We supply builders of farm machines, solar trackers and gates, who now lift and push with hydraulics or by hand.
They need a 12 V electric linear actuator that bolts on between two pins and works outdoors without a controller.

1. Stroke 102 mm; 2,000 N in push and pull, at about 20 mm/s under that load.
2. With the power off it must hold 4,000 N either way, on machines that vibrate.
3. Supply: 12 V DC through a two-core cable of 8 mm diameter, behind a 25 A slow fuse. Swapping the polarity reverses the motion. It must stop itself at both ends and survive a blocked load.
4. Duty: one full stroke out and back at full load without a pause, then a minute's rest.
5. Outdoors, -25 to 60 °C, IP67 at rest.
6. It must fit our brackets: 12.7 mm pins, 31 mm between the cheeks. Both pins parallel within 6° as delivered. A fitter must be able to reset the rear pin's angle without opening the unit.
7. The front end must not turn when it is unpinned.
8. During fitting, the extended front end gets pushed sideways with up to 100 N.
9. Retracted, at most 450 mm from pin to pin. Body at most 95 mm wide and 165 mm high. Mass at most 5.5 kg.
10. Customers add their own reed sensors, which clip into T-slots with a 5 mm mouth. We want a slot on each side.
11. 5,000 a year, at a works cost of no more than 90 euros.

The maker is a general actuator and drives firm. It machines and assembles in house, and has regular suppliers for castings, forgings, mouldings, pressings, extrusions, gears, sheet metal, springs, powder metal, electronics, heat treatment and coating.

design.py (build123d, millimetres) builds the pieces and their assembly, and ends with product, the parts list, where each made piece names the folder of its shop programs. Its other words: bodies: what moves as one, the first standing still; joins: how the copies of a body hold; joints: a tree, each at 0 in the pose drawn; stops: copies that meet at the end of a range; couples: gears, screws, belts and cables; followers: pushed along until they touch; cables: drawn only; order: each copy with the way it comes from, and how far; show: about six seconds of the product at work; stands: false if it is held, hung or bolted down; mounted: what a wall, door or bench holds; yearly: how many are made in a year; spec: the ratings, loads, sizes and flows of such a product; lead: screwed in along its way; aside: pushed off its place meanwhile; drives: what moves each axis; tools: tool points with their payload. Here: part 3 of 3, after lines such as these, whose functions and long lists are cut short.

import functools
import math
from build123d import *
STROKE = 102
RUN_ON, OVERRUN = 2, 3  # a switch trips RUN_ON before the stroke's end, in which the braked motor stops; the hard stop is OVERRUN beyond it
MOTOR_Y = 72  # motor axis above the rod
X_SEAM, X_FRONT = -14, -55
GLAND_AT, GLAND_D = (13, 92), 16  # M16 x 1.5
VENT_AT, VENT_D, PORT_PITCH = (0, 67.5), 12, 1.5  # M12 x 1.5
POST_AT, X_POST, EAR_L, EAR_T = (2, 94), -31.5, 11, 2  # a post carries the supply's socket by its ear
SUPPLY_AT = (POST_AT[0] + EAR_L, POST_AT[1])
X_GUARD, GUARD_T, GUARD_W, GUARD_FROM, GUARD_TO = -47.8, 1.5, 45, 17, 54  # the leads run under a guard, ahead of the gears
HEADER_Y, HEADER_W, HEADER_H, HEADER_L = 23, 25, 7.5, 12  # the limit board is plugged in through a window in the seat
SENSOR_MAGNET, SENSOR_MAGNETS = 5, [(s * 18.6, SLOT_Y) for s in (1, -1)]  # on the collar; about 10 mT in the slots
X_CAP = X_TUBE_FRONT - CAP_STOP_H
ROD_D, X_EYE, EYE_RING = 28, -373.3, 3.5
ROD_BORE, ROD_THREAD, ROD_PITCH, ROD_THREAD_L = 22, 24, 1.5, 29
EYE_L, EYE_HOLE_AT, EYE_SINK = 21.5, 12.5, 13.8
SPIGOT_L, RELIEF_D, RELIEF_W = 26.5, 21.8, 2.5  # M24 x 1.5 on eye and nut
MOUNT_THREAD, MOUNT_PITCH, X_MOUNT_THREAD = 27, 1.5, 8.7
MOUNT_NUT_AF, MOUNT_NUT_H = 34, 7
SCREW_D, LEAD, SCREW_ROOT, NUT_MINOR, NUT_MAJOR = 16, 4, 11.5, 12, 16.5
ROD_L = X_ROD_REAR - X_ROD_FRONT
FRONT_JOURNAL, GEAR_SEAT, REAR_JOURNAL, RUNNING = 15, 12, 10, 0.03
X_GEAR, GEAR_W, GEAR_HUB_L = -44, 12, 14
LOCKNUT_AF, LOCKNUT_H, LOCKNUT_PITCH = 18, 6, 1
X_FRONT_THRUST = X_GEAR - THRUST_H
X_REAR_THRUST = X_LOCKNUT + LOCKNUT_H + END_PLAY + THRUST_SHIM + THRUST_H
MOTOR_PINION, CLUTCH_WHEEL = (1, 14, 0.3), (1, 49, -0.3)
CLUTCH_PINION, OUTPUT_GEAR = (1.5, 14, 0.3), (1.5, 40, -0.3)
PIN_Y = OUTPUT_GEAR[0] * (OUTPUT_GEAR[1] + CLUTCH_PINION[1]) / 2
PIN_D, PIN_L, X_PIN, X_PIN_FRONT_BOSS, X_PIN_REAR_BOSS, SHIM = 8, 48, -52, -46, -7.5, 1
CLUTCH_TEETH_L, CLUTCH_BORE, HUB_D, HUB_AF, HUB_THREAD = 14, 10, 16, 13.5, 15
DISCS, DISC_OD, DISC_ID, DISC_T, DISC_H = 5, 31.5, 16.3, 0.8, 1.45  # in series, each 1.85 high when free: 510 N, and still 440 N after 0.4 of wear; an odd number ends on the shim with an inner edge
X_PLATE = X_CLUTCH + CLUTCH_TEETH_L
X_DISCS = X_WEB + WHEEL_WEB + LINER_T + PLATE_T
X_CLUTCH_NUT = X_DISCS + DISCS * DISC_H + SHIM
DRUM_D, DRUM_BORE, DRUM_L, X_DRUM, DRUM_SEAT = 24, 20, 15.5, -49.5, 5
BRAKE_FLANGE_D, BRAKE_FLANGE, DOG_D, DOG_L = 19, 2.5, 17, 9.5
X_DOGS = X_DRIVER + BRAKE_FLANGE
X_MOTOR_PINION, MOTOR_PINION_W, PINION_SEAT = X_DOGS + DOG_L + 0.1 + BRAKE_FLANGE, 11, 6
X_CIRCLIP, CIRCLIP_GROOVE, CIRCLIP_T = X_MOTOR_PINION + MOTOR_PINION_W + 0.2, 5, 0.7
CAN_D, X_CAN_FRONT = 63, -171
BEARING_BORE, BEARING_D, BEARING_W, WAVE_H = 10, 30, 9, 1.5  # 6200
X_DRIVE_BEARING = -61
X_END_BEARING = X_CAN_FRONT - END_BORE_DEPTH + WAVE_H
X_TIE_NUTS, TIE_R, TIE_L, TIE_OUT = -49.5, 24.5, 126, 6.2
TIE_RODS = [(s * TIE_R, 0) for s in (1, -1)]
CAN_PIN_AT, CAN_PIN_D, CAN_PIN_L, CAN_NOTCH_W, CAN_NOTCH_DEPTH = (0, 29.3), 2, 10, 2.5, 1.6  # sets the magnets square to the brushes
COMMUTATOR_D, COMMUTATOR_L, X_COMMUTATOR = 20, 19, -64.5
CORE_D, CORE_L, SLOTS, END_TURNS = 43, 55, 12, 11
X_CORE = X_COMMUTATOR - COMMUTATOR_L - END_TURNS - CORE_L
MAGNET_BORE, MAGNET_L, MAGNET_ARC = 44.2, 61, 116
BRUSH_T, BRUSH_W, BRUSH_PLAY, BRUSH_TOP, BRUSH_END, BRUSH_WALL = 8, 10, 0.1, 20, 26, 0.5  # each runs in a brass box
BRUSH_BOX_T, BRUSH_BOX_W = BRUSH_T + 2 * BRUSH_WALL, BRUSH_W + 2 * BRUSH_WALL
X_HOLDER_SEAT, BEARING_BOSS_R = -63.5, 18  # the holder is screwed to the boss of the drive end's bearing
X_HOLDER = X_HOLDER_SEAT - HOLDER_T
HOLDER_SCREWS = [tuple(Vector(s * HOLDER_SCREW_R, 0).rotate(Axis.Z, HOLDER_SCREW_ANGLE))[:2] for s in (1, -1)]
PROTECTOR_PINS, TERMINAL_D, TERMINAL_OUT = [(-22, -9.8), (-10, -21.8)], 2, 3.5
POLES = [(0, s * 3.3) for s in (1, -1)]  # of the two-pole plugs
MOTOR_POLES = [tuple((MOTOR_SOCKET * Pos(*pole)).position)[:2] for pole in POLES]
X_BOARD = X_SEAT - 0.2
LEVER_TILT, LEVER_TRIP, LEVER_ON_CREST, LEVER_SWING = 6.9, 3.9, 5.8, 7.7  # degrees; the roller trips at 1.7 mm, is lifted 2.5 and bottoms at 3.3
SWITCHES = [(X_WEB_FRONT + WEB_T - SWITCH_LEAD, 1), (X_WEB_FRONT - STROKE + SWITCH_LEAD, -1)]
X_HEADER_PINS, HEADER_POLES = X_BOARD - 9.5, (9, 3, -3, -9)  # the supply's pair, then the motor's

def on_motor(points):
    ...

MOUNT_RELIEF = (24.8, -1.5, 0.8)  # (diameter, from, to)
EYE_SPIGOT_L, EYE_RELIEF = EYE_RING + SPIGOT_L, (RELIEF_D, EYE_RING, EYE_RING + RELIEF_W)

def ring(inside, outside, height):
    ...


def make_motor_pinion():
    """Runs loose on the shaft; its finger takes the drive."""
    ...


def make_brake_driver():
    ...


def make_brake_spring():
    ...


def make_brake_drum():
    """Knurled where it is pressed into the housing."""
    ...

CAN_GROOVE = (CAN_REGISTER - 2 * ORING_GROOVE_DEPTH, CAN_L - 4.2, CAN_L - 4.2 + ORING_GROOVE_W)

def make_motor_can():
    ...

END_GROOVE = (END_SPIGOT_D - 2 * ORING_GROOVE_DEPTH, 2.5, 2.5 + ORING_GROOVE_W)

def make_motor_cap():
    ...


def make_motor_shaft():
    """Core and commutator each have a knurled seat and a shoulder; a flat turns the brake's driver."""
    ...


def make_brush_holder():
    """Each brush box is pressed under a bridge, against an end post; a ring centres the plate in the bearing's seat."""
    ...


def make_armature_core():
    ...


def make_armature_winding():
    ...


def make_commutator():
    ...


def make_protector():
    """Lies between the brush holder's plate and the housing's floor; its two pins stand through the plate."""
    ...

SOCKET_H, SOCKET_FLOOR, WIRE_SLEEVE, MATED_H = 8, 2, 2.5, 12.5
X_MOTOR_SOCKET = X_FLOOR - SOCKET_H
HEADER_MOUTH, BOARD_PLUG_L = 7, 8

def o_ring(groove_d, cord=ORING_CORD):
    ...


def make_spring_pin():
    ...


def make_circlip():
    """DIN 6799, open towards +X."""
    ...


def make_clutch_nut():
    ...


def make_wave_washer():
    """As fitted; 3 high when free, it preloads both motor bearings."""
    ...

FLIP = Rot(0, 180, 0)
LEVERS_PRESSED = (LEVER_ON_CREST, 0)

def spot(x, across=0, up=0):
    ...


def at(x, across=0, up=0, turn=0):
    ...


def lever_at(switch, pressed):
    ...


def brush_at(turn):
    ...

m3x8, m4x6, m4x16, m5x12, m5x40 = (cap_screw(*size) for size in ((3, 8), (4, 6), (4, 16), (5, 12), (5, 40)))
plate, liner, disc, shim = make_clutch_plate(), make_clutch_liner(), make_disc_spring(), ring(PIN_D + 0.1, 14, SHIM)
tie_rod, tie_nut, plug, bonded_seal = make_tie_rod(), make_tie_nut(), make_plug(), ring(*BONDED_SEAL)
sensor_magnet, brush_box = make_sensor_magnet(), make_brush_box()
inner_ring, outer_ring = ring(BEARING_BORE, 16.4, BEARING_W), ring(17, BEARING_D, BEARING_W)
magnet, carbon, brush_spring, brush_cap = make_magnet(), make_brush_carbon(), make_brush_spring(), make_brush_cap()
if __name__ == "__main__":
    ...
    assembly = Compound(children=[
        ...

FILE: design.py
        at(X_DISCS + DISC_H, 0, PIN_Y) * FLIP * disc,  # Disc spring-1
        at(X_DISCS + DISC_H, 0, PIN_Y) * disc,  # Disc spring-2
        at(X_DISCS + 3 * DISC_H, 0, PIN_Y) * FLIP * disc,  # Disc spring-3
        at(X_DISCS + 3 * DISC_H, 0, PIN_Y) * disc,  # Disc spring-4
        at(X_CLUTCH_NUT - SHIM, 0, PIN_Y) * FLIP * disc,  # Disc spring-5
        at(X_CLUTCH_NUT - SHIM, 0, PIN_Y) * ring(HUB_THREAD + 0.1, 21, SHIM),  # Clutch shim-1
        at(X_CLUTCH_NUT, 0, PIN_Y) * make_clutch_nut(),  # Clutch nut-1
        at(X_FRONT - CAN_NOTCH_DEPTH + 0.3, *on_motor([CAN_PIN_AT])[0]) * make_spring_pin(),  # Can pin-1
        at(X_CAN_FRONT, 0, MOTOR_Y) * make_motor_can(),  # Motor can-1
        at(X_CAN_FRONT + sum(CAN_GROOVE[1:]) / 2, 0, MOTOR_Y) * o_ring(CAN_GROOVE[0]),  # Can O-ring-1
        *[at(X_CORE + (CORE_L - MAGNET_L) / 2, 0, MOTOR_Y, turn - MAGNET_ARC / 2) * magnet for turn in (90, 270)],  # Magnet
        at(X_CAN_FRONT, 0, MOTOR_Y) * make_motor_cap(),  # Motor cap-1
        at(X_CAN_FRONT + sum(END_GROOVE[1:]) / 2, 0, MOTOR_Y) * o_ring(END_GROOVE[0]),  # Cap O-ring-1
        *[at(X_TIE_NUTS + TIE_OUT, *p) * tie_rod for p in on_motor(TIE_RODS)],  # Tie rod
        *[at(X_TIE_NUTS, *p, 90) * tie_nut for p in on_motor(TIE_RODS)],  # Tie nut
        at(X_END_BEARING - WAVE_H, 0, MOTOR_Y) * make_wave_washer(),  # Wave washer-1
        *[at(x, 0, MOTOR_Y) * outer_ring for x in (X_DRIVE_BEARING, X_END_BEARING)],  # Motor bearing outer ring
        *[at(x, 0, MOTOR_Y) * inner_ring for x in (X_DRIVE_BEARING, X_END_BEARING)],  # Motor bearing inner ring
        at(X_HOLDER, 0, MOTOR_Y) * make_brush_holder(),  # Brush holder-1
        *[at(X_HOLDER, *p) * FLIP * m3x8 for p in on_motor(HOLDER_SCREWS)],  # Holder screw
        at(X_HOLDER_SEAT, 0, MOTOR_Y) * make_protector(),  # Thermal protector-1
        *[brush_at(turn) * brush_box for turn in (0, 180)],  # Brush box

        *[brush_at(turn) * carbon for turn in (0, 180)],  # Brush carbon
        *[brush_at(turn) * Location((0, BRUSH_TOP, 0), (-90, 0, 0)) * brush_spring for turn in (0, 180)],  # Brush spring
        *[brush_at(turn) * Location((0, BRUSH_TOP, 0), (-90, 0, 0)) * brush_cap for turn in (0, 180)],  # Brush cap
        at(0, 0, MOTOR_Y) * make_motor_shaft(),  # Motor shaft-1
        at(X_CORE, 0, MOTOR_Y) * make_armature_core(),  # Armature core-1
        at(X_CORE, 0, MOTOR_Y) * make_armature_winding(),  # Armature winding-1
        at(X_COMMUTATOR, 0, MOTOR_Y) * FLIP * make_commutator(),  # Commutator-1
        at(X_DRUM, 0, MOTOR_Y) * make_brake_drum(),  # Brake drum-1
        at(X_DOGS, 0, MOTOR_Y) * make_brake_driver(),  # Brake driver-1
        at(X_DOGS + DOG_L / 2, 0, MOTOR_Y) * make_brake_spring(),  # Brake spring-1
        at(X_MOTOR_PINION, 0, MOTOR_Y) * make_motor_pinion(),  # Motor pinion-1
        at(X_CIRCLIP, 0, MOTOR_Y, 270) * make_circlip(),  # Pinion circlip-1
    ])


def made(folder, material, finish, **more):
    return {"folder": folder, "material": material, "finish": finish, **more}


def bought(name, material, finish, grams, **more):
    return {"bought": name, "material": material, "finish": finish, "grams": grams, **more}


def thread(male, d, pitch, start, end, place=(0, 0)):
    return {"male": male, "d": d, "pitch": pitch, "from": [*place, start], "to": [*place, end]}


def copies(piece, count, first=1):
    return [f"{piece}-{k}" for k in range(first, first + count)]


def lead(d, colour, *corners):
    """A wire along (station, across, up) corners, each rounded to three diameters."""
    points = [Vector(spot(*corner)) for corner in corners]
    headings = [(b - a).normalized() for a, b in zip(points, points[1:])]
    through = [(points[0], headings[0])]
    for corner, before, after in zip(points[1:], headings, headings[1:]):
        half = math.radians(before.get_angle(after)) / 2
        reach, crown = 3 * d * math.tan(half), 3 * d * (1 / math.cos(half) - 1)
        through += [(corner - reach * before, before), (corner + crown * (after - before).normalized(), (before + after).normalized()), (corner + reach * after, after)]
    return {"d": d, "finish": colour, "through": [["frame", list(place), list(heading)] for place, heading in [*through, (points[-1], headings[-1])]]}


def from_gland(side):
    """One core of the supply cable, from the gland to its plug."""
    core, pole = (GLAND_AT[0], GLAND_AT[1] + side * 1.6), (SUPPLY_AT[0], SUPPLY_AT[1] + side * POLES[0][1])
    return [(0, *core), (-3, *core), (-12, *pole), (X_POST + MATED_H, *pole)]


def loom(side, wire, x_over, pole, x_end, by=()):
    """From the board's plug under the guard, then over the brake's boss to the pole of another plug; wire 0 is the outer one."""
    start, run, x_run = (side * HEADER_POLES[wire], HEADER_Y), side * LOOM_ACROSS[wire], X_GUARD - CORE / 2 - 0.2
    return [(X_BOARD + BOARD_PLUG_L, *start), (x_run, *start), (x_run, run, HEADER_Y + 11 + 2 * wire), (x_run, run, GUARD_TO + 2),
            (x_over, run + 3 * side, MOTOR_Y - 2), *[(x_over, *place) for place in (*by, pole)], (x_end, *pole)]


def link(colour, *places):
    """A short wire that lies on the brush holder's plate, soldered at both ends."""
    return lead(CORE, colour, *[(X_HOLDER - CORE / 2 - 0.2, *place) for place in on_motor(places)])


BLACK, SATIN = "#2b2b2d paint", "#1c1c1e paint"
CASTING, GEAR_STEEL = "aluminium A380", "case-hardening steel 16MnCr5"
GLAND = "brass cable gland M16 x 1.5, cable 5 to 9 mm, IP68, short dome"
SUPPLY_PLUG = "keyed power connector, 2 poles, 30 A, yellow, latching plug and socket with crimp contacts"
MOTOR_PLUG = "keyed power connector, 2 poles, 30 A, blue, latching crimp plug and socket with solder pins"
BOARD_PLUG = "keyed power connector, 4 poles, 30 A, latching crimp plug and right-angle board header"
ARMATURE = "wound armature of a brushed DC motor, 12 V 150 W, 3000 rpm, 12 slots, with commutator"  # wound on the shaft, then skimmed and balanced on its journals
BRUSH = "motor carbon brush 8 x 10 x 10, copper-graphite, 20 A, with spring, cap and brass box"
SWITCH = "lever microswitch V3, changeover, roller lever 25 mm, 5 A 250 V, side PCB terminals"
PULL, PUSH = "thrust ball bearing 51102, 15 x 28 x 9", "thrust ball bearing 51100, 10 x 24 x 9"
FRONT, REAR = [-1, 0, 0], [1, 0, 0]
CORE, WIRE_COLOURS = 2.8, ("red rubber", "black rubber")  # 2.5 mm2 thin-wall wire
LOOM_ACROSS, SUPPLY_BY = (17, 13.5), ([(19.5, 85)], [])  # the supply's outer wire passes round the inner one
BOX_JOINT = (-BRUSH_BOX_T / 2, 22.5)  # where a link is soldered to a brush box
X_PIN_HOLE = X_EYE - EYE_L + EYE_HOLE_AT

product = {
    "name": "Heavy-duty linear actuator, 12 V, 2000 N, 102 mm stroke",
    "yearly": 5000,
    "pieces": {
        "Gear housing": made("gear_housing", CASTING, BLACK),
        "Rear cover": made("rear_cover", CASTING, BLACK),
        "Cover gasket": made("cover_gasket", "rubber NBR", "black rubber"),
        "Wire guard": made("wire_guard", "PA6-GF30 V0", "black plastic"),
        "Rear mount": made("rear_mount", "steel C45", "#101012 paint", threads=[thread(True, MOUNT_THREAD, MOUNT_PITCH, X_MOUNT_THREAD, MOUNT_RELIEF[2])]),
        "Mount nut": made("mount_nut", "free-cutting steel 11SMnPb30", "#101012 paint", threads=[thread(False, MOUNT_THREAD, MOUNT_PITCH, 0, MOUNT_NUT_H)]),
        "Foot gasket": made("foot_gasket", "rubber NBR", "black rubber"),
        "Outer tube": made("outer_tube", "aluminium 6063-T6", BLACK),
        "Front gasket": made("front_gasket", "rubber NBR", "#a9744f rubber"),
        "Front cap": made("front_cap", CASTING, BLACK),
        "Limit board": made("limit_board", "FR4", "green plastic"),
        "Rod": made("rod", "stainless steel 304", "polished stainless steel",
                    threads=[thread(False, ROD_THREAD, ROD_PITCH, 0, ROD_THREAD_L), thread(False, ROD_THREAD, ROD_PITCH, ROD_L, ROD_L - ROD_THREAD_L)]),
        "Front eye": made("front_eye", "stainless steel 303", "stainless steel", threads=[thread(True, ROD_THREAD, ROD_PITCH, EYE_SPIGOT_L, EYE_RELIEF[2])]),
        "Eye ring": made("eye_ring", "stainless steel 304", "polished stainless steel"),
        "Drive nut": made("drive_nut", "phosphor bronze", "bronze", threads=[thread(True, ROD_THREAD, ROD_PITCH, 0, SPIGOT_L - RELIEF_W)]),
        "Guide collar": made("guide_collar", "acetal (POM)", "white plastic"),
        "Lead screw": made("lead_screw", "steel C45", "steel"),
        "Tip guide": made("tip_guide", "phosphor bronze", "bronze"),
        "Output gear": made("output_gear", GEAR_STEEL, "steel"),
        "Screw locknut": made("screw_locknut", "steel C45", "steel", threads=[thread(False, GEAR_SEAT, LOCKNUT_PITCH, 0, LOCKNUT_H)]),
        "Clutch pinion": made("clutch_pinion", GEAR_STEEL, "steel"),
        "Clutch wheel": made("clutch_wheel", GEAR_STEEL, "steel"),
        "Clutch plate": made("clutch_plate", "steel C45", "steel"),
        "Clutch liner": made("clutch_liner", "phosphor bronze", "bronze"),
        "Motor pinion": made("motor_pinion", "sintered steel", "steel"),
        "Brake driver": made("brake_driver", "sintered steel", "steel"),
        "Brake spring": made("brake_spring", "spring steel", "steel", flexible=True),
        "Brake drum": made("brake_drum", GEAR_STEEL, "steel"),
        "Motor shaft": made("motor_shaft", "alloy steel 42CrMo4", "steel"),
        "Motor can": made("motor_can", "mild steel S235", SATIN),
        "Motor cap": made("motor_cap", CASTING, SATIN),
        "Brush holder": made("brush_holder", "PA6-GF30 V0", "black plastic"),
        "Armature core": bought(ARMATURE, "electrical steel", "steel", 390),
        "Armature winding": bought(ARMATURE, "enamelled copper", "copper", 190),
        "Commutator": bought(ARMATURE, "copper", "copper", 24),
        "Magnet": bought("ferrite Y28H-2 arc magnet for a DC motor, R28 x R22.1 x 61", "ferrite", "dark grey", 87),
        "Brush carbon": bought(BRUSH, "copper graphite", "black", 3),
        "Brush spring": bought(BRUSH, "spring steel", "steel", 0.1, flexible=True),
        "Brush cap": bought(BRUSH, "brass", "brass", 0.5),
        "Brush box": bought(BRUSH, "brass", "brass", 2.3),
        "Thermal protector": bought("bimetal motor protector, current-sensing, 30 A 16 V DC: opens at 120 C or after 25 s at 18 A, and stays open until the supply is off", "PPS", "black plastic", 2),
        "Sensor magnet": {"bought": f"MAGNET {SENSOR_MAGNET}x{SENSOR_MAGNET}"},
        "Motor bearing outer ring": {"bought": "BEARING 6200"},
        "Motor bearing inner ring": {"bought": "BEARING 6200"},
        "Wave washer": bought("wave spring washer for bearing 6200, 29.6 x 24.7 x 0.4, 45 N", "spring steel", "bright steel", 0.7, flexible=True),
        "Pull bearing housing washer": bought(PULL, "bearing steel 100Cr6", "ground steel", 8.9),
        "Pull bearing balls": bought(PULL, "bearing steel 100Cr6 balls in a pressed steel cage", "bright steel", 6),
        "Pull bearing shaft washer": bought(PULL, "bearing steel 100Cr6", "ground steel", 9.1),
        "Push bearing housing washer": bought(PUSH, "bearing steel 100Cr6", "ground steel", 7.4),
        "Push bearing balls": bought(PUSH, "bearing steel 100Cr6 balls in a pressed steel cage", "bright steel", 5),
        "Push bearing shaft washer": bought(PUSH, "bearing steel 100Cr6", "ground steel", 7.6),
        "Front bush": bought("sintered bronze bush 15 x 21 x 15", "sintered bronze SINT-A50, oil-soaked", "bronze", 16.8),
        "Rear bush": bought("sintered bronze bush 10 x 14 x 10", "sintered bronze SINT-A50, oil-soaked", "bronze", 5),
        "Gear bush": bought("wrapped composite bush 8 x 10 x 12", "mild steel strip with sintered bronze and PTFE lining", "tin-plated steel", 2.5),
        "Rod bush": bought("wrapped composite bush 28 x 32 x 15", "mild steel strip with sintered bronze and PTFE lining", "tin-plated steel", 21),
        "Gear pin": bought("hardened and ground precision shaft 8 f7 x 48, steel, with chamfered ends", "hardened steel, 60 HRC", "ground steel", 18.9),
        "Cover dowel": bought("dowel sleeve 7 m6 x 5.3 x 10, for M5, stainless steel", "stainless steel", "ground steel", 1.3),
        "Gear shim": bought("shim ring 8 x 14 x 1, steel, DIN 988", "steel strip, cold rolled", "steel", 0.8),
        "Thrust shim": bought("precision shim washer 10 x 18 x 0.5, steel", "steel strip, cold rolled", "steel", 0.7),
        "Clutch shim": bought("shim ring 15 x 21 x 1, steel, DIN 988", "steel strip, cold rolled", "steel", 1.3),
        "Can pin": bought("slotted spring pin ISO 8752 2 x 10, heavy duty, 2.82 kN", "spring steel", "oiled spring steel", 0.15, flexible=True),
        "Pinion circlip": {"bought": "DIN6799 5"},
        "Key": bought("parallel key DIN6885 A 4 x 4 x 12, steel C45", "steel C45", "bright steel", 1.4),
        "Disc spring": bought("disc spring DIN 2093 C, 31.5 x 16.3 x 0.8, 687 N", "spring steel 51CrV4", "dark grey", 3.6),
        "Clutch nut": bought("slotted lock nut KM2, M15 x 1, with locking patch", "steel", "blackened steel", 10, threads=[thread(False, HUB_THREAD, 1, 0, 5)]),
        "Tip screw": {"bought": "ISO4762 M5x12"},
        "Cover screw": {"bought": "ISO4762 M5x40", "finish": "blackened steel", "material": "stainless steel A2"},
        "Tube screw": {"bought": "ISO4762 M4x16", "finish": "blackened steel", "material": "stainless steel A2"},
        "Tie rod": {"bought": f"ROD M4x{TIE_L}"},
        "Tie nut": {"bought": "ISO10511 M4"},
        "Socket screw": {"bought": "ISO4762 M3x8"},
        "Holder screw": {"bought": "ISO4762 M3x8"},
        "Guard screw": {"bought": "ISO4762 M4x6"},
        "Screw seal": bought("bonded seal M4, 4.1 x 7.2 x 1, with nitrile lip", "stainless steel", "blackened steel", 0.2),
        "Rod seal": bought("hydraulic rod seal 28 x 38 x 7, polyurethane u-cup, 400 bar", "polyurethane 93 shore a", "blue", 3.5),
        "Wiper": bought("rod wiper seal 28 x 38 x 4.5/9, NBR 90 in a steel case, press-in", "rubber NBR", "#3c86b4 rubber", 4),
        "Mount O-ring": bought("O-ring 31 x 1.5, NBR 70", "rubber NBR", "black rubber", 0.2),
        "Can O-ring": bought("O-ring 59 x 1.5, NBR 70", "rubber NBR", "black rubber", 0.4),
        "Cap O-ring": bought("O-ring 56 x 1.5, NBR 70", "rubber NBR", "black rubber", 0.4),
        "Gland O-ring": bought("O-ring 16 x 1, NBR 70", "rubber NBR", "black rubber", 0.1),
        "Gland body": bought(GLAND, "brass", "nickel-plated", 15, threads=[thread(True, GLAND_D, PORT_PITCH, 0, -6)]),
        "Gland seal": bought(GLAND, "rubber", "black", 0.8),
        "Gland nut": bought(GLAND, "brass", "nickel-plated", 8),
        "Breather": bought("breather vent plug M12 x 1.5 with membrane and O-ring, IP68", "stainless steel", "nickel-plated", 9, threads=[thread(True, VENT_D, PORT_PITCH, 0, -6)]),
        "Supply socket": bought(SUPPLY_PLUG, "PA6", "yellow plastic", 3),
        "Supply plug": bought(SUPPLY_PLUG, "PA6", "yellow plastic", 3),
        "Motor socket": bought(MOTOR_PLUG, "PA6", "blue plastic", 3),
        "Motor plug": bought(MOTOR_PLUG, "PA6", "blue plastic", 3),
        "Board header": bought(BOARD_PLUG, "PA6", "black plastic", 5),
        "Board plug": bought(BOARD_PLUG, "PA6", "black plastic", 5),
        "Limit relay": bought("automotive PCB relay, changeover, coil 12 V 250 ohm, 30 A 14 V DC inductive, 100 A inrush", "pbt", "black plastic", 4),
        "Limit switch": bought(SWITCH, "pbt", "black plastic", 6.1),
        "Switch lever": bought(SWITCH, "stainless steel 304", "stainless steel", 0.8),
    },
    "bodies": {
        "frame": ["Gear housing-1"],
        "rod": ["Rod-1", "Eye ring-1", "Front eye-1", "Drive nut-1", "Guide collar-1", *copies("Sensor magnet", 2)],
        "screw": ["Lead screw-1", "Tip guide-1", "Tip screw-1", "Key-1", "Output gear-1", "Screw locknut-1", "Thrust shim-1", "Pull bearing shaft washer-1", "Push bearing shaft washer-1"],
        # The wheel turns with the pinion until the clutch slips
        "compound gear": ["Clutch pinion-1", "Clutch wheel-1", "Clutch shim-1", "Clutch nut-1", *copies("Gear bush", 2), *copies("Clutch plate", 2), *copies("Clutch liner", 2), *copies("Disc spring", DISCS)],
        # Pinion and brake spring have some 14 degrees of lost motion on the shaft
        "rotor": ["Motor shaft-1", "Armature core-1", "Armature winding-1", "Commutator-1", "Brake driver-1", "Brake spring-1", "Motor pinion-1", "Pinion circlip-1", *copies("Motor bearing inner ring", 2)],
        "pull cage": ["Pull bearing balls-1"],
        "push cage": ["Push bearing balls-1"],
        "inner lever": ["Switch lever-1"],
        "outer lever": ["Switch lever-2"],
    },
    "joins": [
        ["Front bush-1", "Gear housing-1", "press"], ["Rear bush-1", "Rear mount-1", "press"], ["Gear pin-1", "Gear housing-1", "press"], ["Wiper-1", "Front cap-1", "press"], ["Rod bush-1", "Front cap-1", "press"],
        *[[piece, "Guide collar-1", "press"] for piece in copies("Sensor magnet", 2)],
        *[[piece, "Brush holder-1", "press"] for piece in ("Motor socket-1", *copies("Brush box", 2))],
        *[[pin, "Gear housing-1", "press"] for pin in copies("Cover dowel", 2)],
        *[[piece, "Clutch pinion-1", "press"] for piece in copies("Gear bush", 2)],
        *[[piece, "Motor shaft-1", "press"] for piece in ("Armature core-1", "Commutator-1", *copies("Motor bearing inner ring", 2))],
        *[[piece, "Gear housing-1", "press"] for piece in ("Motor bearing outer ring-1", "Brake drum-1", "Can pin-1")],
        *[[piece, "Motor can-1", "glue"] for piece in copies("Magnet", 2)],
        # Threads set in high-strength locker, which also seals the eye's
        ["Drive nut-1", "Rod-1", "glue"], ["Front eye-1", "Rod-1", "glue"], ["Screw locknut-1", "Lead screw-1", "glue"], ["Tip screw-1", "Lead screw-1", "glue"],
        *[[rod, "Motor cap-1", "glue"] for rod in copies("Tie rod", 2)],
        ["Mount nut-1", "Rear mount-1", "glue"],  # medium locker, renewed when the mount's angle is reset
        *[[piece, "Limit board-1", "solder"] for piece in ("Board header-1", "Limit relay-1", *copies("Limit switch", 2))],
    ],
    "joints": [
        {"name": "stroke", "type": "slide", "on": "frame", "moves": "rod", "at": spot(X_CAP), "axis": FRONT, "range": [-OVERRUN, STROKE + OVERRUN]},
        {"name": "screw", "type": "hinge", "on": "frame", "moves": "screw", "at": spot(X_GEAR), "axis": REAR},
        {"name": "compound gear", "type": "hinge", "on": "frame", "moves": "compound gear", "at": spot(X_PLATE, 0, PIN_Y), "axis": REAR},
        {"name": "rotor", "type": "hinge", "on": "frame", "moves": "rotor", "at": spot(X_CORE, 0, MOTOR_Y), "axis": REAR},
        *[{"name": cage, "type": "hinge", "on": "frame", "moves": cage, "at": spot(x), "axis": REAR} for cage, x in (("pull cage", X_FRONT_THRUST), ("push cage", X_REAR_THRUST))],
        *[{"name": f"{end} limit", "type": "hinge", "on": "frame", "moves": f"{end} lever", "at": list(lever_at(place, pressed).position), "axis": [0, 0, 1], "range": [-pressed, LEVER_SWING - pressed]}
          for end, place, pressed in zip(("inner", "outer"), SWITCHES, LEVERS_PRESSED)],
    ],
    "stops": [{"joint": "stroke", "at": -OVERRUN, "between": ["Drive nut-1", "Gear housing-1"]}, {"joint": "stroke", "at": STROKE + OVERRUN, "between": ["Drive nut-1", "Tip guide-1"]}],
    "couples": [
        {"follows": "screw", "drive": "stroke", "ratio": 360 / LEAD, "between": ["Lead screw-1", "Drive nut-1"]},
        {"follows": "compound gear", "drive": "screw", "ratio": -OUTPUT_GEAR[1] / CLUTCH_PINION[1], "between": ["Clutch pinion-1", "Output gear-1"]},
        {"follows": "rotor", "drive": "compound gear", "ratio": -CLUTCH_WHEEL[1] / MOTOR_PINION[1], "between": ["Motor pinion-1", "Clutch wheel-1"]},
    ],
    "followers": [{"joint": f"{end} limit", "between": [f"Switch lever-{k}", "Guide collar-1"], "toward": -1} for k, end in ((1, "inner"), (2, "outer"))],
    # Thread and clutch are bronze on steel in the same grease, with a friction of 0.10 to 0.16; the screw is then 46 to 35 % efficient.
    # 0.48 N m, less 0.02 for the brake's drag, x 10 x 0.88 for the gears x 0.35 for the screw gives 2,200 N at the worst.
    # 510 N on two liners at 11.9 mm slip at 1.2 to 1.9 N m, which is 2,400 to 2,850 N; each clutch is run in, and set on a rig to 2,700 N.
    # 4,000 N turns the screw back with 2.5 N m; the thread's friction holds 2.9, and the brake through the clutch 3.5 more.
    "drives": [{"joint": "stroke", "by": ["Magnet-1", "Armature core-1"], "rated": 2200, "peak": 2700, "speed": 20, "brake": True}],
    "tools": [{"on": "Front eye-1", "at": spot(X_PIN_HOLE), "payload_kg": 204}],
    # One rail: 12 V DC from outside, behind a 25 A slow fuse; reversing it reverses the rod. It gives 13 to 17 A at 2,000 N, 15 to 23 A while the clutch slips, and 65 A for the first 30 ms.
    # Supply cable > gland > supply plug > board plug > relay > board plug > motor plug > protector and brushes. In a jam the protector opens before the clutch has warmed by 60 K.
    # The limit switches carry only the relay's 45 mA, each in one direction. When the relay drops, it brakes the motor through 0.22 ohm with 28 A at most.
    # The three inner plugs are one ready-made loom. With the gland slack, the cover slides along the cable.
    "cables": [
        lead(8, "black rubber", (18.2, *GLAND_AT), (0, *GLAND_AT)),
        *[lead(CORE, colour, *from_gland(side)) for side, colour in zip((1, -1), WIRE_COLOURS)],
        *[lead(CORE, colour, *loom(1, wire, -42.6, (SUPPLY_AT[0], SUPPLY_AT[1] + POLES[wire][1]), X_POST - WIRE_SLEEVE, SUPPLY_BY[wire])) for wire, colour in enumerate(WIRE_COLOURS)],
        *[lead(CORE, colour, *loom(-1, wire, -38.4, on_motor(MOTOR_POLES)[wire], X_MOTOR_SOCKET + MATED_H)) for wire, colour in enumerate(WIRE_COLOURS)],
        link(WIRE_COLOURS[0], MOTOR_POLES[0], (-14.6, 8), (-17.5, -2), PROTECTOR_PINS[0]),
        link(WIRE_COLOURS[0], PROTECTOR_PINS[1], (BOX_JOINT[0], -BOX_JOINT[1])),
        link(WIRE_COLOURS[1], MOTOR_POLES[1], BOX_JOINT),
    ],
    # Lubricated for life with lithium-complex grease NLGI 2, with EP additives, PTFE and a rust inhibitor, -30 to 140 C; the amounts stand at their steps.
    "order": [
        {"put": ["Gear housing-1"]},
        {"put": ["Front bush-1", "Gear pin-1", "Brake drum-1", *copies("Cover dowel", 2)], "from": REAR, "travel": 60},
        {"put": ["Motor bearing outer ring-1", "Motor bearing inner ring-1"], "from": FRONT, "travel": 30},
        {"put": ["Can pin-1"], "from": FRONT, "travel": 25},
        {"group": "brush gear", "steps": [  # its three links are soldered on the bench
            {"put": ["Brush holder-1"]},
            {"put": ["Thermal protector-1", "Motor socket-1"], "from": REAR, "travel": 15},
            *[{"put": [f"Brush {part}-{k}" for part in ("box", "carbon", "spring", "cap")], "path": [[0, 0, inward], [-20, 0, 0]]} for k, inward in ((1, -15), (2, 15))]]},
        {"put": ["@brush gear"], "from": FRONT, "travel": 30},
        {"put": copies("Holder screw", 2), "from": FRONT, "travel": 25},
        {"group": "armature", "steps": [
            {"put": ["Motor shaft-1"]},
            {"put": ["Armature core-1", "Armature winding-1", "Commutator-1"], "from": FRONT, "travel": 125},
            {"put": ["Motor bearing outer ring-2", "Motor bearing inner ring-2"], "from": FRONT, "travel": 20}]},
        {"put": ["@armature"], "from": FRONT, "travel": 70},  # a fork holds the brushes back, and is drawn out sideways
        {"group": "can", "steps": [
            {"put": ["Motor can-1"]},
            {"put": copies("Magnet", 2), "from": FRONT, "travel": 90},  # on a mandrel that is keyed to the can's notch
            {"put": ["Can O-ring-1"], "from": REAR, "travel": 10}]},
        {"put": ["@can"], "from": FRONT, "travel": 135},
        {"group": "motor cap", "steps": [
            {"put": ["Motor cap-1"]},
            {"put": ["Cap O-ring-1"], "from": REAR, "travel": 15},
            {"put": ["Wave washer-1"], "from": REAR, "travel": 30},
            {"put": copies("Tie rod", 2), "from": REAR, "travel": 30}]},
        {"put": ["@motor cap"], "from": FRONT, "travel": 150},
        {"put": copies("Tie nut", 2), "from": REAR, "travel": 40},  # the motor is now run in and tested by its socket
        {"put": ["Foot gasket-1"], "from": FRONT, "travel": 20},
        {"put": ["Outer tube-1"], "from": FRONT, "travel": 130},
        {"put": copies("Tube screw", 4), "from": REAR, "travel": 70},
        {"group": "limit strip", "steps": [
            {"put": ["Limit board-1"]},
            {"put": ["Board header-1", "Limit relay-1"], "from": [0, 0, -1], "travel": 10},
            *[{"put": [f"Limit switch-{k}", f"Switch lever-{k}"], "from": [0, 0, -1], "travel": 10} for k in (1, 2)]]},
        {"put": ["@limit strip"], "from": FRONT, "travel": 320},
        {"group": "collar", "steps": [{"put": ["Guide collar-1"]}, {"put": copies("Sensor magnet", 2), "from": FRONT, "travel": 15}]},
        {"group": "rod and screw", "steps": [
            {"put": ["Lead screw-1"]},
            {"put": ["Drive nut-1"], "from": FRONT, "travel": 164, "lead": LEAD, "at": spot(0)},  # 8 g of grease in the thread and the nut's recess
            {"put": ["@collar"], "from": FRONT, "travel": 165},
            {"put": ["Tip guide-1"], "from": FRONT, "travel": 20},
            {"put": ["Tip screw-1"], "from": FRONT, "travel": 20},
            {"put": ["Rod-1"], "from": FRONT, "travel": 160},  # 4 g in its bore
            {"group": "eye", "steps": [{"put": ["Front eye-1"]}, {"put": ["Eye ring-1"], "from": REAR, "travel": 35}]},
            {"put": ["@eye"], "from": FRONT, "travel": 35}]},  # a dry fit chooses the ring; both threads are tightened between the eye's hole and the nut's hexagon
        {"put": ["@rod and screw"], "from": FRONT, "travel": 350, "aside": {"Switch lever-2": [0, -2.6, 0]}},  # the cam swings the lever as it passes
        {"put": ["Front gasket-1"], "from": FRONT, "travel": 60},
        {"group": "front cap", "steps": [
            {"put": ["Front cap-1"]},
            {"put": ["Rod bush-1"], "from": REAR, "travel": 25},
            *[{"put": [piece], "from": FRONT, "travel": 35} for piece in ("Rod seal-1", "Wiper-1")]]},
        {"put": ["@front cap"], "from": FRONT, "travel": 70},  # a plug in the eye's hole spares the lips
        {"put": copies("Screw seal", 4), "from": FRONT, "travel": 30},
        {"put": copies("Tube screw", 4, 5), "from": FRONT, "travel": 40},
        {"put": ["Board plug-1", "Motor plug-1"], "from": REAR, "travel": 65},
        {"put": ["Supply socket-1"], "from": REAR, "travel": 35},
        {"put": ["Socket screw-1"], "from": REAR, "travel": 35},
        {"put": ["Wire guard-1"], "from": REAR, "travel": 50},
        {"put": copies("Guard screw", 2), "from": REAR, "travel": 45},
        {"put": ["Pull bearing housing washer-1", "Pull bearing balls-1", "Pull bearing shaft washer-1"], "from": REAR, "travel": 60},  # 1 g
        {"put": ["Key-1"], "path": [[0, 0, 5], [50, 0, 0]]},
        {"put": ["Output gear-1"], "from": REAR, "travel": 50},
        {"put": ["Screw locknut-1"], "from": REAR, "travel": 40},
        {"put": ["Thrust shim-1"], "from": REAR, "travel": 30},
        {"put": ["Push bearing housing washer-1", "Push bearing balls-1", "Push bearing shaft washer-1"], "from": REAR, "travel": 30},  # 1 g
        {"group": "brake", "steps": [{"put": ["Brake driver-1"]}, *[{"put": [piece], "from": REAR, "travel": 15} for piece in ("Brake spring-1", "Motor pinion-1")]]},
        {"put": ["@brake"], "from": REAR, "travel": 35},  # 1 g in the drum; a twist winds the spring in
        {"put": ["Pinion circlip-1"], "path": [[0, 0, 10], [15, 0, 0]]},
        {"put": ["Gear shim-1"], "from": REAR, "travel": 45},
        {"group": "clutch", "steps": [  # 1 g on the liners
            {"put": ["Clutch pinion-1"]},
            {"put": ["Gear bush-1"], "from": FRONT, "travel": 20},
            *[{"put": [piece], "from": REAR, "travel": 25}
              for piece in ("Gear bush-2", "Clutch plate-1", "Clutch liner-1", "Clutch wheel-1", "Clutch liner-2", "Clutch plate-2", *copies("Disc spring", DISCS), "Clutch shim-1", "Clutch nut-1")]]},
        {"put": ["@clutch"], "from": REAR, "travel": 45},  # 12 g on the teeth of both stages
        {"put": ["Gear shim-2"], "from": REAR, "travel": 15},
        {"put": ["Supply plug-1"], "from": REAR, "travel": 25},
        {"group": "mount", "steps": [{"put": ["Rear mount-1"]}, {"put": ["Rear bush-1"], "from": FRONT, "travel": 20}]},
        {"group": "cover", "steps": [
            {"put": ["Rear cover-1"]},
            {"put": ["Mount O-ring-1", "Cover gasket-1"], "from": FRONT, "travel": 20},  # grease holds them in their grooves
            {"put": ["@mount"], "from": FRONT, "travel": 55},
            {"put": ["Mount nut-1"], "from": REAR, "travel": 45},
            {"put": ["Gland O-ring-1"], "from": REAR, "travel": 10},
            {"put": ["Gland body-1", "Gland seal-1", "Gland nut-1"], "from": REAR, "travel": 15},
            {"put": ["Breather-1"], "from": REAR, "travel": 15}]},
        {"put": ["@cover"], "from": REAR, "travel": 25},
        {"put": copies("Cover screw", 6), "from": REAR, "travel": 50},
    ],
    "show": [{"move": {"stroke": STROKE}, "seconds": STROKE / 20, "steady": True}, {"move": {"stroke": 0}, "seconds": STROKE / 20, "steady": True}],
    "stands": False,
    "mounted": ["Rear mount-1"],
    "spec": {
        "grams": 4900,
        "volts": 12, "watts": 215, "ip": 67,
        "loads": [{"on": "Front eye-1", "newtons": 4000, "way": way, "at": spot(X_PIN_HOLE)} for way in (FRONT, REAR)],
        "work": [{"drive": "stroke", "by": "motor", "out": "stroke", "travel": STROKE, "newtons": 2000, "rated": 2200}],
    },
}
